**Background**

Fitters who repair gearboxes, pumps and motors remove and refit external retaining rings on shafts. Often the ring sits where straight pliers leave no room for the hand, or where the hand hides the ring. We need one-handed external circlip pliers with their tips at right angles to the handles. We expect to sell 20,000 pairs a year.

We are a general hand-tool maker. We have pressing, turning, milling, grinding, forging, welding, wire forming, heat treatment, plating, painting and plastics moulding. Regular suppliers provide castings, sintered parts, fasteners, rubber and raw stock.

**Goals**

- Handle DIN 471 rings for 19 to 60 mm shafts: 1.2 to 2 mm thick, with eyes of 2 to 2.5 mm. The tips follow DIN 5254 form B, 1.8 mm in diameter.
- Tip centres close to 5 mm or less and open to at least 21 mm. There the largest ring pulls each tip with 220 N, and nothing may bend permanently.
- That ring takes no more than 150 N in the middle of the grips.
- A stretched ring stays on the tips.
- The tips stand at 90° to the handles, within 3°.
- The tips reach a ring lying 8 mm below the surface that the handles pass over.
- The tool returns by itself. An empty full stroke takes 10 N or less.

**Constraints**

- Length up to 200 mm, span over the grips at rest up to 110 mm, mass up to 200 g.
- Survives a 400 N squeeze with nothing on the tips.
- Lasts 30,000 full strokes in oil, grease and damp.
- Factory cost up to 12 euros a pair.

## Design

**What the largest ring asks**

The 60 mm ring sets nearly everything. It pulls each tip inward with 220 N at 21 mm between centres, and the hand may give 150 N. I put the tips 48.9 mm in front of the pivot and the grip ends 124 mm behind it, 175 mm in all. The middle of the grip is then about 84 mm back. At 21 mm each arm has turned about 10°, which makes the levers 47.8 and about 89 mm: 220 × 47.8 / 89 = 118 N, plus about 5 N for the return spring. Using the full 200 mm would bring the 118 N down to about 103 N. I don't need that, and it costs mass.

The reach follows from the recessed ring. The grips stand 6.3 mm in front of the middle plane, the ring may lie 8 mm deeper, and 2.5 mm of tip goes through it. That makes 16.8 mm, and I take 18.

Squeezing must spread the ring, so the arms don't cross: each jaw stays on the side of its own handle.

**One piece from tip to handle**

The cheapest arm would be a flat stamping with a pin pressed in for the tip. The ring pulls 16.75 mm in front of the middle plane, so a pin in a 4.3 mm plate carries over 3 N·m in its hole, or more than 1 kN at each edge of the press fit. I don't trust that fit for 30,000 strokes. Two flat plates also lie in different planes, so they need pins of two lengths.

I make each arm in one piece, 8.6 mm thick, and cut it to a 4.3 mm plate round the pivot. The two plates overlap, while both jaws and both handles lie in one plane. Milling this from solid would start from a block of about 173 × 52 × 22 mm, or 1.6 kg, for an arm of less than 100 g. At 40,000 arms a year, closed-die forging is the clear choice.

The cost limit shapes the forging. Both arms have the same outline, lap and handle, and only the direction of the jaw's bend differs. One set of dies with exchangeable jaw inserts can make both, and one grip mould takes either handle. The dies part at the middle plane, with 7° of draft and 1.8 mm edges. The lap is forged 1 mm proud, between two crowned ramps, and milled flat.

The round jaw tapers from 6.4 mm at the shoulder to 4.2 mm, turns through a 5 mm bend and becomes a nose that narrows to 3 mm. I can't leave the nose as forged. With 7° on its inner flank, 8.5 mm of nose would already hold the closed tips 5.1 mm apart. I forge a stub and mill the nose and tip from it. Bending a straight jaw would save that milling, but any scatter in the bend would go straight into the tip position. The milled nose is where I spend money.

**Keeping the ring on**

Under load the jaw twists and the nose bends. I estimate that each tip leans inward by about 2° at 220 N. Tips that started square would then converge, and the ring would slide off their ends. A rake of 5° outward would leave about 3° at full load, but it would overstep the 3° that the brief allows by 2°. I rake each tip 2.5°, which keeps 0.5° for errors in milling and hardening. At 220 N about 0.5° should then remain to draw the ring against the flare at the tip's root. That is little to rest on an estimate, and a tip that comes out 0.5° too upright has none of it left. So before release the jaw and nose must be made thicker, for which the closed tips leave room, until a tip at that limit still leans outward under load. Such tips must then be proved on a stretched 60 mm ring, since a ring that slips off can fly.

The bend carries 220 × 16.75 = 3.7 N·m of torsion and 1.1 N·m of bending on 4.2 mm, a combined 460 MPa. The tip, loaded at mid-length, sees 220 × 1.25 / 0.573 = 480 MPa at its root, and about 560 MPa some 0.4 mm into the flare, where the lever has grown faster than the section. A mild steel that yields at 355 MPa would stay bent. I choose silicon spring steel, hardened to about 48 HRC, which yields well above 1,000 MPa. The lapped plates are comfortable: about 120 MPa where they narrow to 11 mm near the handle.

**A joint that swings but doesn't clamp**

A screw could be adjusted, but it can also work loose. A plain rivet would pinch the plates when its tail is set. I use a shouldered rivet: a 4.5 mm tenon held fast in the rear arm and a 5.96 mm journal in the front arm's 6 mm bore. The front plate is 3.9 mm thick under a shallow spot face and the journal is 3.94 mm long, so setting the tail leaves 0.04 mm of end play. Bore, spot face and journal are ground to hold that.

The ring also tries to twist the plates apart. With the plates bearing about 7.5 mm from the axis, 3.7 N·m puts roughly 500 N of tension in the rivet, or 31 MPa in the tenon. Cold-heading steel C10C carries this and stays soft enough for the tail to be spun over.

**Return and stops**

Leaf springs would need fastening to the handles. A coil spring needs only a lug on each handle, and the lugs come with the forging. The spring is straight, 8 mm outside, of 0.7 mm wire with 11 active coils. Its rate is 0.57 N/mm. Free it is 38 mm long and fitted 34 mm, so it pushes with 2.3 N at rest and can't drop out. At full stroke it gives 14 N, about 6 N at the grips, and its wire sees about 870 MPa.

The noses meet along their inner flanks as the closed stop. The slanted ends of the lugs meet at 30° as the open stop. There the spring still has about 11 mm on its tighter side, against 9.8 mm solid with unground ends. A 400 N squeeze presses the lugs together with 400 × 91 / 39 = 930 N, and bends each handle to around 600 MPa where the step for the spring narrows it to 5.7 mm.

Behind that step the handles are only 6 to 7 mm wide because of the mass limit: 3 mm more width over these 80 mm of each handle adds about 32 g, which would use up nearly all that is left of the 200 g. A 2 mm skin of soft PVC gives the hand its width instead. It is moulded over the steel, so it needs no glue.

**Making and joining them**

The arms are forged, milled, drilled and hardened. The front arm's bore and spot face are then ground, and both arms are electrocoated black, with the bearing surfaces kept bare. The rivet is cold headed, ground under the head and blackened. The spring is coiled with closed ends, stress relieved, zinc plated and baked. No finished part is bought; we buy bar, wire and PVC compound.

Each grip is moulded on its arm first. The bearing faces are oiled and laid together, the rivet goes in from the front, and its tail is spun over at the back. Last, the spring is squeezed to pass between the lugs and released onto them. Then the tips are gauged for level.

**Against the brief**

- Rings and tips: met. The tips are 1.8 mm across and 2.5 mm long, for rings up to 2 mm thick.
- Closing and opening: met, 3.4 mm and 28.6 mm between centres, where 5 mm and 21 mm are asked.
- 220 N without permanent bend: met by calculation, about 560 MPa at the worst place, in steel that yields above 1,000 MPa.
- Hand force: met, about 123 N of the 150 N, with room for friction at the pivot.
- Ring stays on: not shown, and to be tested with the thicker jaw and nose, since it rests on my estimate of the lean.
- Tips at 90° within 3°: met as drawn. They are square seen from the side and lean 2.5° outward across the jaws. That milling and hardening keep within the other 0.5° isn't shown, and must be measured on hardened arms.
- Recessed ring: met, 9.2 mm from the grips' front face to the ring, for a depth of 8 mm.
- Return and empty stroke: met, about 6 N, with 10 N allowed.
- Length and span: met, 175 mm and 91 mm, within 200 mm and 110 mm.
- Mass: about 165 g by estimate, to be weighed.
- 400 N empty squeeze: met by calculation, around 600 MPa in the handles; the rivet's tenon takes 930 − 400 = 530 N, or 33 MPa of shear.
- 30,000 strokes, oil, grease and damp: to be tested, since oil can harden soft PVC and damp can rust the bare bearing faces.
- 12 euros: not costed, which must be done before release. The shared dies, single grip mould, headed rivet and plain straight spring serve it; the milled noses work against it.

Two other weak spots remain. A 400 N squeeze on a seized ring puts up to 745 N on each tip, about 1,900 MPa where its flare begins, and overloads it. A tip this hard could snap and fly at the fitter's face, so before release trials must find a temper at which an overloaded tip bends instead, though it may wear sooner. The soft rivet will wear sooner than the arms and depends on its oil. If it doesn't last the 30,000 strokes, its journal must be case hardened and its tail kept soft. The model lacks the thicker jaw and nose, and the temper that the trials must find.

design.py (build123d, millimetres) builds the pieces and their assembly, and ends with product, the parts list, where each made piece names the folder of its shop programs. Its other words: bodies: what moves as one, the first standing still; joins: how the copies of a body hold; joints: a tree, each at 0 in the pose drawn; stops: copies that meet at the end of a range; springs: their two ends; order: each copy with the way it comes from, and how far; show: about six seconds of the product at work; stands: false if it is held, hung or bolted down; set: formed after fitting; yearly: how many are made in a year; spec: the ratings, loads, sizes and flows of such a product.

FILE: design.py
"""External circlip pliers with 90 degree tips, DIN 5254 form B, for shafts of 19 to 60 mm."""
from functools import cache
from math import cos, radians, sin, tan

from build123d import *


# Each arm lies flat about its pivot: jaw toward +x, handle toward -x, bearing face up at z = 0.
LENGTH = 175
PIVOT = 124  # from the ends of the grips
PLATE = 4.3  # half the thickness of an arm
DRAFT, EDGE_R = 7, 1.8
SHOULDER_X, SHOULDER_R = 28, 0.6
SHOULDER = Pos(SHOULDER_X, 0)
LIP, LIP_R = Pos(-44.5, 23.5) * Rot(0, 0, -15), 1.2  # the slanted mouth of the grip
WALL = 2  # of the grip
END_X = WALL - PIVOT  # the steel runs to the end of the grip
END_Y, END_W = 40.5, 6  # middle and width of the handle at its end
OUTLINE = [  # x, y, corner radius: down the outer edge and up the inner one
    (SHOULDER_X, 9.2, 0), (13, 11, 25), (-3.5, 6.5, 14), (-26, 20.5, 50), (-40, 25, 30), (-76, 44, 125),
    (END_X, END_Y + END_W / 2, 2.5), (END_X, END_Y - END_W / 2, 2.5),
    (-77.5, 36, 118), (-33, 14, 40), (-8.5, -8.5, 14), (5.5, -7.5, 12), (15.5, 1.5, 8), (SHOULDER_X, 0.6, 0),
]

# Half lap: a forged recess between two crowned ramps, its floor milled down to the middle plane
STOCK = 1  # forged over the bearing face; the cutter leaves a step of this radius at each ramp
RAMPS = [(13.5, 33, 4.5, 12), (17, 104, 12, 30)]  # head, handle: foot's distance from the pivot, direction, length, crown
CLEAR = 60  # reaches past the arm

# Jaw: a cone, a bend and a tapered nose. The two noses touch along their inner flanks: the closed stop
JAW_Y, JAW_D = 4.9, 6.4  # at the shoulder
BEND_D, BEND_R, NOSE_D = 4.2, 5, 3
ROOT_R = 0.3  # at the foot of the jaw and in the spot face
REACH = 18  # from the middle plane to the end of the tip
TIP_D, TIP_LENGTH, FLARE_R = 1.8, 2.5, 2  # DIN 5254 tip for the 2 and 2.5 mm eyes of DIN 471 rings, flared into the nose
RAKE = 2.5  # each tip leans outward, further than the ring bends it inward, and so keeps the ring on
LEAD_IN = 0.2  # chamfer on the tips and at the pivot holes
RING_FORCE = 220  # N, to spread the ring of a 60 mm shaft
TIP_X, TIP_Y = LENGTH - PIVOT - BEND_D / 2, 1.7  # the middle of the tip's end
NOSE_END = REACH - TIP_LENGTH - FLARE_R
JAW_WAY = Vector(TIP_X - SHOULDER_X, BEND_D / 2 - JAW_Y)
JAW_PLANE = Plane((SHOULDER_X, JAW_Y, 0), x_dir=(0, 0, 1), z_dir=JAW_WAY)
FRONT, REAR = -1, 1  # the way along z that each arm's tip points

SPRING_X = -38
SPRING_D, WIRE = 8, 0.7
COILS = 11
FITTED = 34
FREE = 38
SEAT_D, SEAT_R, SEAT_DRAFT = 8.5, 2, 5  # a step in the handle for the full-size end coil, and its corner
LUG_D, LUG_END_D = 6.5, 4  # root, which centres the end coil, and end of each lug
STROKE = 30  # degrees, until the flat ends of the two lugs meet
HAND_FORCE = 400  # N, a full squeeze against that stop

# Shoulder rivet: fast in the rear arm, a journal for the front arm
HEAD_D, HEAD_H, HEAD_R = 9, 1.4, 0.5
BORE_D, PLAY, END_PLAY = 6, 0.04, 0.04  # bore, spot face and rivet are ground
SPOT_D, SPOT_DEPTH = 9.8, 0.4  # spot face under the head: the end play lies between machined faces
JOURNAL = PLATE - SPOT_DEPTH + END_PLAY
TENON_D = 4.5
TAIL_D, TAIL_H, TAIL_R = 7.5, 1.4, 1


def bar(grow=0, end=SHOULDER, rim_r=SHOULDER_R):
    """The arm's outline, larger by grow all round and cut off at end, as a drafted bar with round edges."""
    with BuildPart() as part:
        with BuildSketch():
            with BuildLine():
                FilletPolyline([c[:2] for c in OUTLINE], radius=[c[2] for c in OUTLINE], close=True)
            make_face()
            offset(amount=grow, kind=Kind.INTERSECTION)
            with Locations(end):
                Rectangle(LENGTH, LENGTH, align=(Align.MIN, Align.CENTER), mode=Mode.SUBTRACT)
        extrude(amount=PLATE + grow, dir=(0, 0, 1))
        draft(part.faces().sort_by(Axis.Z)[1:-1], Plane.XY, DRAFT)
        fillet(part.faces().sort_by(Axis.Z)[-1].edges().sort_by(end.x_axis)[:-1], EDGE_R + grow)
        fillet(part.faces().filter_by(GeomType.PLANE).sort_by(end.x_axis)[-1].edges().sort_by(Axis.Z)[1:], rim_r)
        mirror(about=Plane.XY)
    return part.part


def across(distance, angle):
    """An upright section that starts at a distance from the pivot: x runs on outward, y is up."""
    return Plane.XZ.rotated((0, 0, angle)).shift_origin((distance * cos(radians(angle)), distance * sin(radians(angle)), 0))


def recess():
    """The room that the die leaves for the other arm's plate."""
    top = PLATE + 0.2
    with BuildPart() as part:
        for (distance, angle, length, crown), mode in zip(RAMPS, (Mode.ADD, Mode.INTERSECT)):
            with BuildSketch(across(distance, angle)):
                with BuildLine():
                    Polyline((length, top), (-CLEAR, top), (-CLEAR, STOCK), (0, STOCK))
                    RadiusArc((0, STOCK), (length, top), crown)
                make_face()
            extrude(amount=CLEAR, both=True, mode=mode)
    return part.part


def skim():
    """What the cutter takes off the floor of the recess."""
    with BuildPart() as part:
        for (distance, angle, *_), mode in zip(RAMPS, (Mode.ADD, Mode.INTERSECT)):
            with BuildSketch(across(distance, angle)) as section:
                Rectangle(CLEAR, PLATE, align=(Align.MAX, Align.MIN))
                fillet(section.vertices().group_by(Axis.Y)[0], STOCK)
            extrude(amount=CLEAR, both=True, mode=mode)
    return part.part


def jaw(way):
    """The round jaw as far as the end of its bend."""
    straight = JAW_WAY.length - BEND_R
    with BuildPart() as part:
        with Locations((0, 0, -1)):
            Cone(JAW_D / 2, BEND_D / 2, straight + 1, align=(Align.CENTER, Align.CENTER, Align.MIN))
        with BuildSketch(Plane.XY.offset(straight)):
            Circle(BEND_D / 2)
        revolve(axis=Axis((way * BEND_R, 0, straight), (0, way, 0)), revolution_arc=90)
    return JAW_PLANE * part.part


def nose(way):
    """The nose with its raked tip, milled from a forged stub."""
    end = Plane((TIP_X, TIP_Y, way * REACH), x_dir=(1, 0, 0), y_dir=(0, sin(radians(RAKE)), way * cos(radians(RAKE))))
    r, foot = TIP_D / 2, -TIP_LENGTH - FLARE_R
    with BuildPart() as part:
        for d, z in ((BEND_D, BEND_R), (NOSE_D, NOSE_END), (NOSE_D, REACH + STOCK / 2)):
            with BuildSketch(Plane((TIP_X, d / 2, way * z))):
                Circle(d / 2)
        loft(ruled=True)
        with BuildSketch(end) as cut:
            Polygon((0, 0), (r - LEAD_IN, 0), (r, -LEAD_IN), (r, foot), (BEND_D, foot), (BEND_D, STOCK), (0, STOCK), align=None)
            fillet(cut.vertices().group_by(Axis.Y)[0].sort_by(Axis.X)[0], FLARE_R)
        revolve(axis=Axis(end.origin, end.y_dir), mode=Mode.SUBTRACT)
    return part.part


def seat_step():
    """The room that the die leaves in the handle for the spring's end."""
    with BuildPart() as part:
        with BuildSketch(Plane((SPRING_X, FITTED / 2, 0))):
            RectangleRounded(SPRING_D + 2 * SEAT_R, FITTED / 2, SEAT_R, align=(Align.CENTER, Align.MAX))
        extrude(amount=PLATE + 1)
        draft(part.faces().sort_by(Axis.Z)[1:-1], Plane.XY, -SEAT_DRAFT)
        mirror(about=Plane.XY)
    return part.part


def lug():
    """It enters the spring, and its slanted end is the open stop."""
    root, end = FITTED / 2 + WIRE, (-SPRING_X - LUG_END_D) * tan(radians(STROKE / 2))
    with BuildPart() as part:
        with BuildSketch(Plane.YZ.offset(SPRING_X)):
            Polygon((end, 0), (root, 0), (root, LUG_D / 2), (end, LUG_END_D / 2), align=None)
        revolve(axis=Axis((SPRING_X, 0, 0), (0, 1, 0)))
        split(bisect_by=across(0, 180 - STROKE / 2))
    return part.part


@cache
def body(way):
    """The forged shape of an arm, from the handle to the end of the bend."""
    with BuildPart() as part:
        add(bar())
        add(recess(), mode=Mode.SUBTRACT)
        add(jaw(way))
        fillet(part.edges(Select.NEW).filter_by(GeomType.ELLIPSE), ROOT_R)
        with BuildSketch(Plane((SPRING_X, FITTED / 2 - 1, 0), z_dir=(0, 1, 0))):
            Circle(SEAT_D / 2)
        extrude(amount=SEAT_D / 2 + 1)
        add(seat_step(), mode=Mode.SUBTRACT)
        add(lug())
    return part.part


def arm(way, hole, mouth):
    """With its bearing face and nose cut, and the pivot hole, which the rivet enters at mouth."""
    with BuildPart() as part:
        add(body(way))
        add(skim(), mode=Mode.SUBTRACT)
        add(nose(way))
        with Locations(mouth):
            CounterSinkHole(hole / 2, hole / 2 + LEAD_IN, counter_sink_angle=90)
    return part.part


def make_front_arm():
    floor = Plane((0, 0, SPOT_DEPTH - PLATE), z_dir=(0, 0, -1))
    with BuildPart() as part:
        add(arm(FRONT, BORE_D, floor))
        with BuildSketch(floor):
            Circle(SPOT_D / 2)
        extrude(amount=PLATE, mode=Mode.SUBTRACT)
        fillet(part.edges().filter_by(GeomType.CIRCLE).filter_by(lambda e: abs(e.radius - SPOT_D / 2) < 0.01).sort_by(Axis.Z)[-1], ROOT_R)
    return part.part


def make_rear_arm():
    return arm(REAR, TENON_D, Plane.XY)


def make_grip():
    """An even skin of soft PVC on the handle."""
    with BuildPart() as part:
        add(bar(WALL, LIP, LIP_R))
        add(bar(), mode=Mode.SUBTRACT)
    return part.part


def make_rivet():
    """As set, with the shoulder at z = 0 and the factory head up."""
    with BuildPart() as part:
        for d, z, height in ((TAIL_D, -PLATE - TAIL_H, TAIL_H), (TENON_D, -PLATE, PLATE), (BORE_D - PLAY, 0, JOURNAL), (HEAD_D, JOURNAL, HEAD_H)):
            with BuildSketch(Plane.XY.offset(z)):
                Circle(d / 2)
            extrude(amount=height)
        fillet(part.edges().sort_by(Axis.Z)[-1], HEAD_R)
        fillet(part.edges().sort_by(Axis.Z)[0], TAIL_R)
    return part.part


def make_spring():
    with BuildPart() as part:
        with BuildSketch():
            Circle(SPRING_D / 2)
            Circle(SPRING_D / 2 - WIRE, mode=Mode.SUBTRACT)
        extrude(amount=FITTED)
    return part.part


if __name__ == "__main__":
    right = Plane((0, 0, PIVOT), x_dir=(0, 0, 1), z_dir=(0, 1, 0)).location
    left = Rot(0, 0, 180) * right
    grip = make_grip()
    assembly = Compound(children=[
        left * make_rear_arm(),  # Rear arm-1
        right * make_front_arm(),  # Front arm-1
        left * grip,  # Grip-1
        right * grip,  # Grip-2
        left * make_rivet(),  # Rivet-1
        Location((-FITTED / 2, 0, PIVOT + SPRING_X), (0, 90, 0)) * make_spring(),  # Spring-1
    ])

product = {
    "name": "External circlip pliers, 90 degree tips, 175 mm",
    "yearly": 20000,
    "pieces": {
        # The arms are silicon spring steel bar, soft until hardened, under a black electrocoat
        "Rear arm": {"folder": "rear_arm", "material": "spring steel", "finish": "black paint"},
        "Front arm": {"folder": "front_arm", "material": "spring steel", "finish": "black paint"},
        "Grip": {"folder": "grip", "material": "PVC", "finish": "#ee8426 plastic"},  # a soft, plasticised grade
        "Rivet": {"folder": "rivet", "material": "cold-heading steel C10C", "finish": "blackened steel", "set": True},
        "Spring": {"folder": "spring", "material": "spring steel", "finish": "zinc steel"},
    },
    "bodies": {"rear": ["Rear arm-1", "Grip-1", "Rivet-1"], "front": ["Front arm-1", "Grip-2"]},
    "joins": [["Grip-1", "Rear arm-1", "overmould"], ["Grip-2", "Front arm-1", "overmould"], ["Rivet-1", "Rear arm-1", "stake"]],
    "joints": [{"name": "squeeze", "type": "hinge", "on": "rear", "moves": "front", "at": [0, 0, PIVOT], "axis": [0, 1, 0], "range": [0, STROKE]}],
    "stops": [{"joint": "squeeze", "at": at, "between": ["Front arm-1", "Rear arm-1"]} for at in (0, STROKE)],
    "springs": [{"copy": "Spring-1", "from": ["rear", [-FITTED / 2, 0, PIVOT + SPRING_X]], "to": ["front", [FITTED / 2, 0, PIVOT + SPRING_X]]}],
    "order": [
        {"put": ["Rear arm-1"]},
        # Each grip is formed on its handle and is never slid on
        {"put": ["Grip-1"], "from": [0, 0, -1], "travel": 90},
        {"group": "front", "steps": [{"put": ["Front arm-1"]}, {"put": ["Grip-2"], "from": [0, 0, -1], "travel": 90}]},
        {"put": ["@front"], "from": [0, -1, 0], "travel": 30},  # with oil on the bearing faces and in the bore
        {"put": ["Rivet-1"], "from": [0, -1, 0], "travel": 20},  # then its tail is spun over
        {"put": ["Spring-1"], "from": [0, -1, 0], "travel": 20},  # squeezed to pass between the lugs, then let go onto them
    ],
    "show": [{"move": {"squeeze": STROKE}, "seconds": 1.8}, {"move": {"squeeze": 0}, "seconds": 1.2},
             {"move": {"squeeze": STROKE}, "seconds": 1.8}, {"move": {"squeeze": 0}, "seconds": 1.2}],
    "stands": False,  # a hand tool
    "spec": {
        "size": [None, None, LENGTH], "grams": 160,
        # The work is done by the tips on the ring; it is given as a moment about the pivot
        "work": [{"drive": "squeeze", "by": "hand", "out": "squeeze", "travel": STROKE, "newtons": RING_FORCE * TIP_X}],
        "loads": [{"on": "Front arm-1", "newtons": RING_FORCE, "way": [-1, 0, 0], "at": [TIP_Y, TIP_LENGTH / 2 - REACH, PIVOT + TIP_X]},
                  {"on": "Rear arm-1", "newtons": RING_FORCE, "way": [1, 0, 0], "at": [-TIP_Y, TIP_LENGTH / 2 - REACH, PIVOT + TIP_X]},
                  {"joint": "squeeze", "newtons": HAND_FORCE}],
    },
}
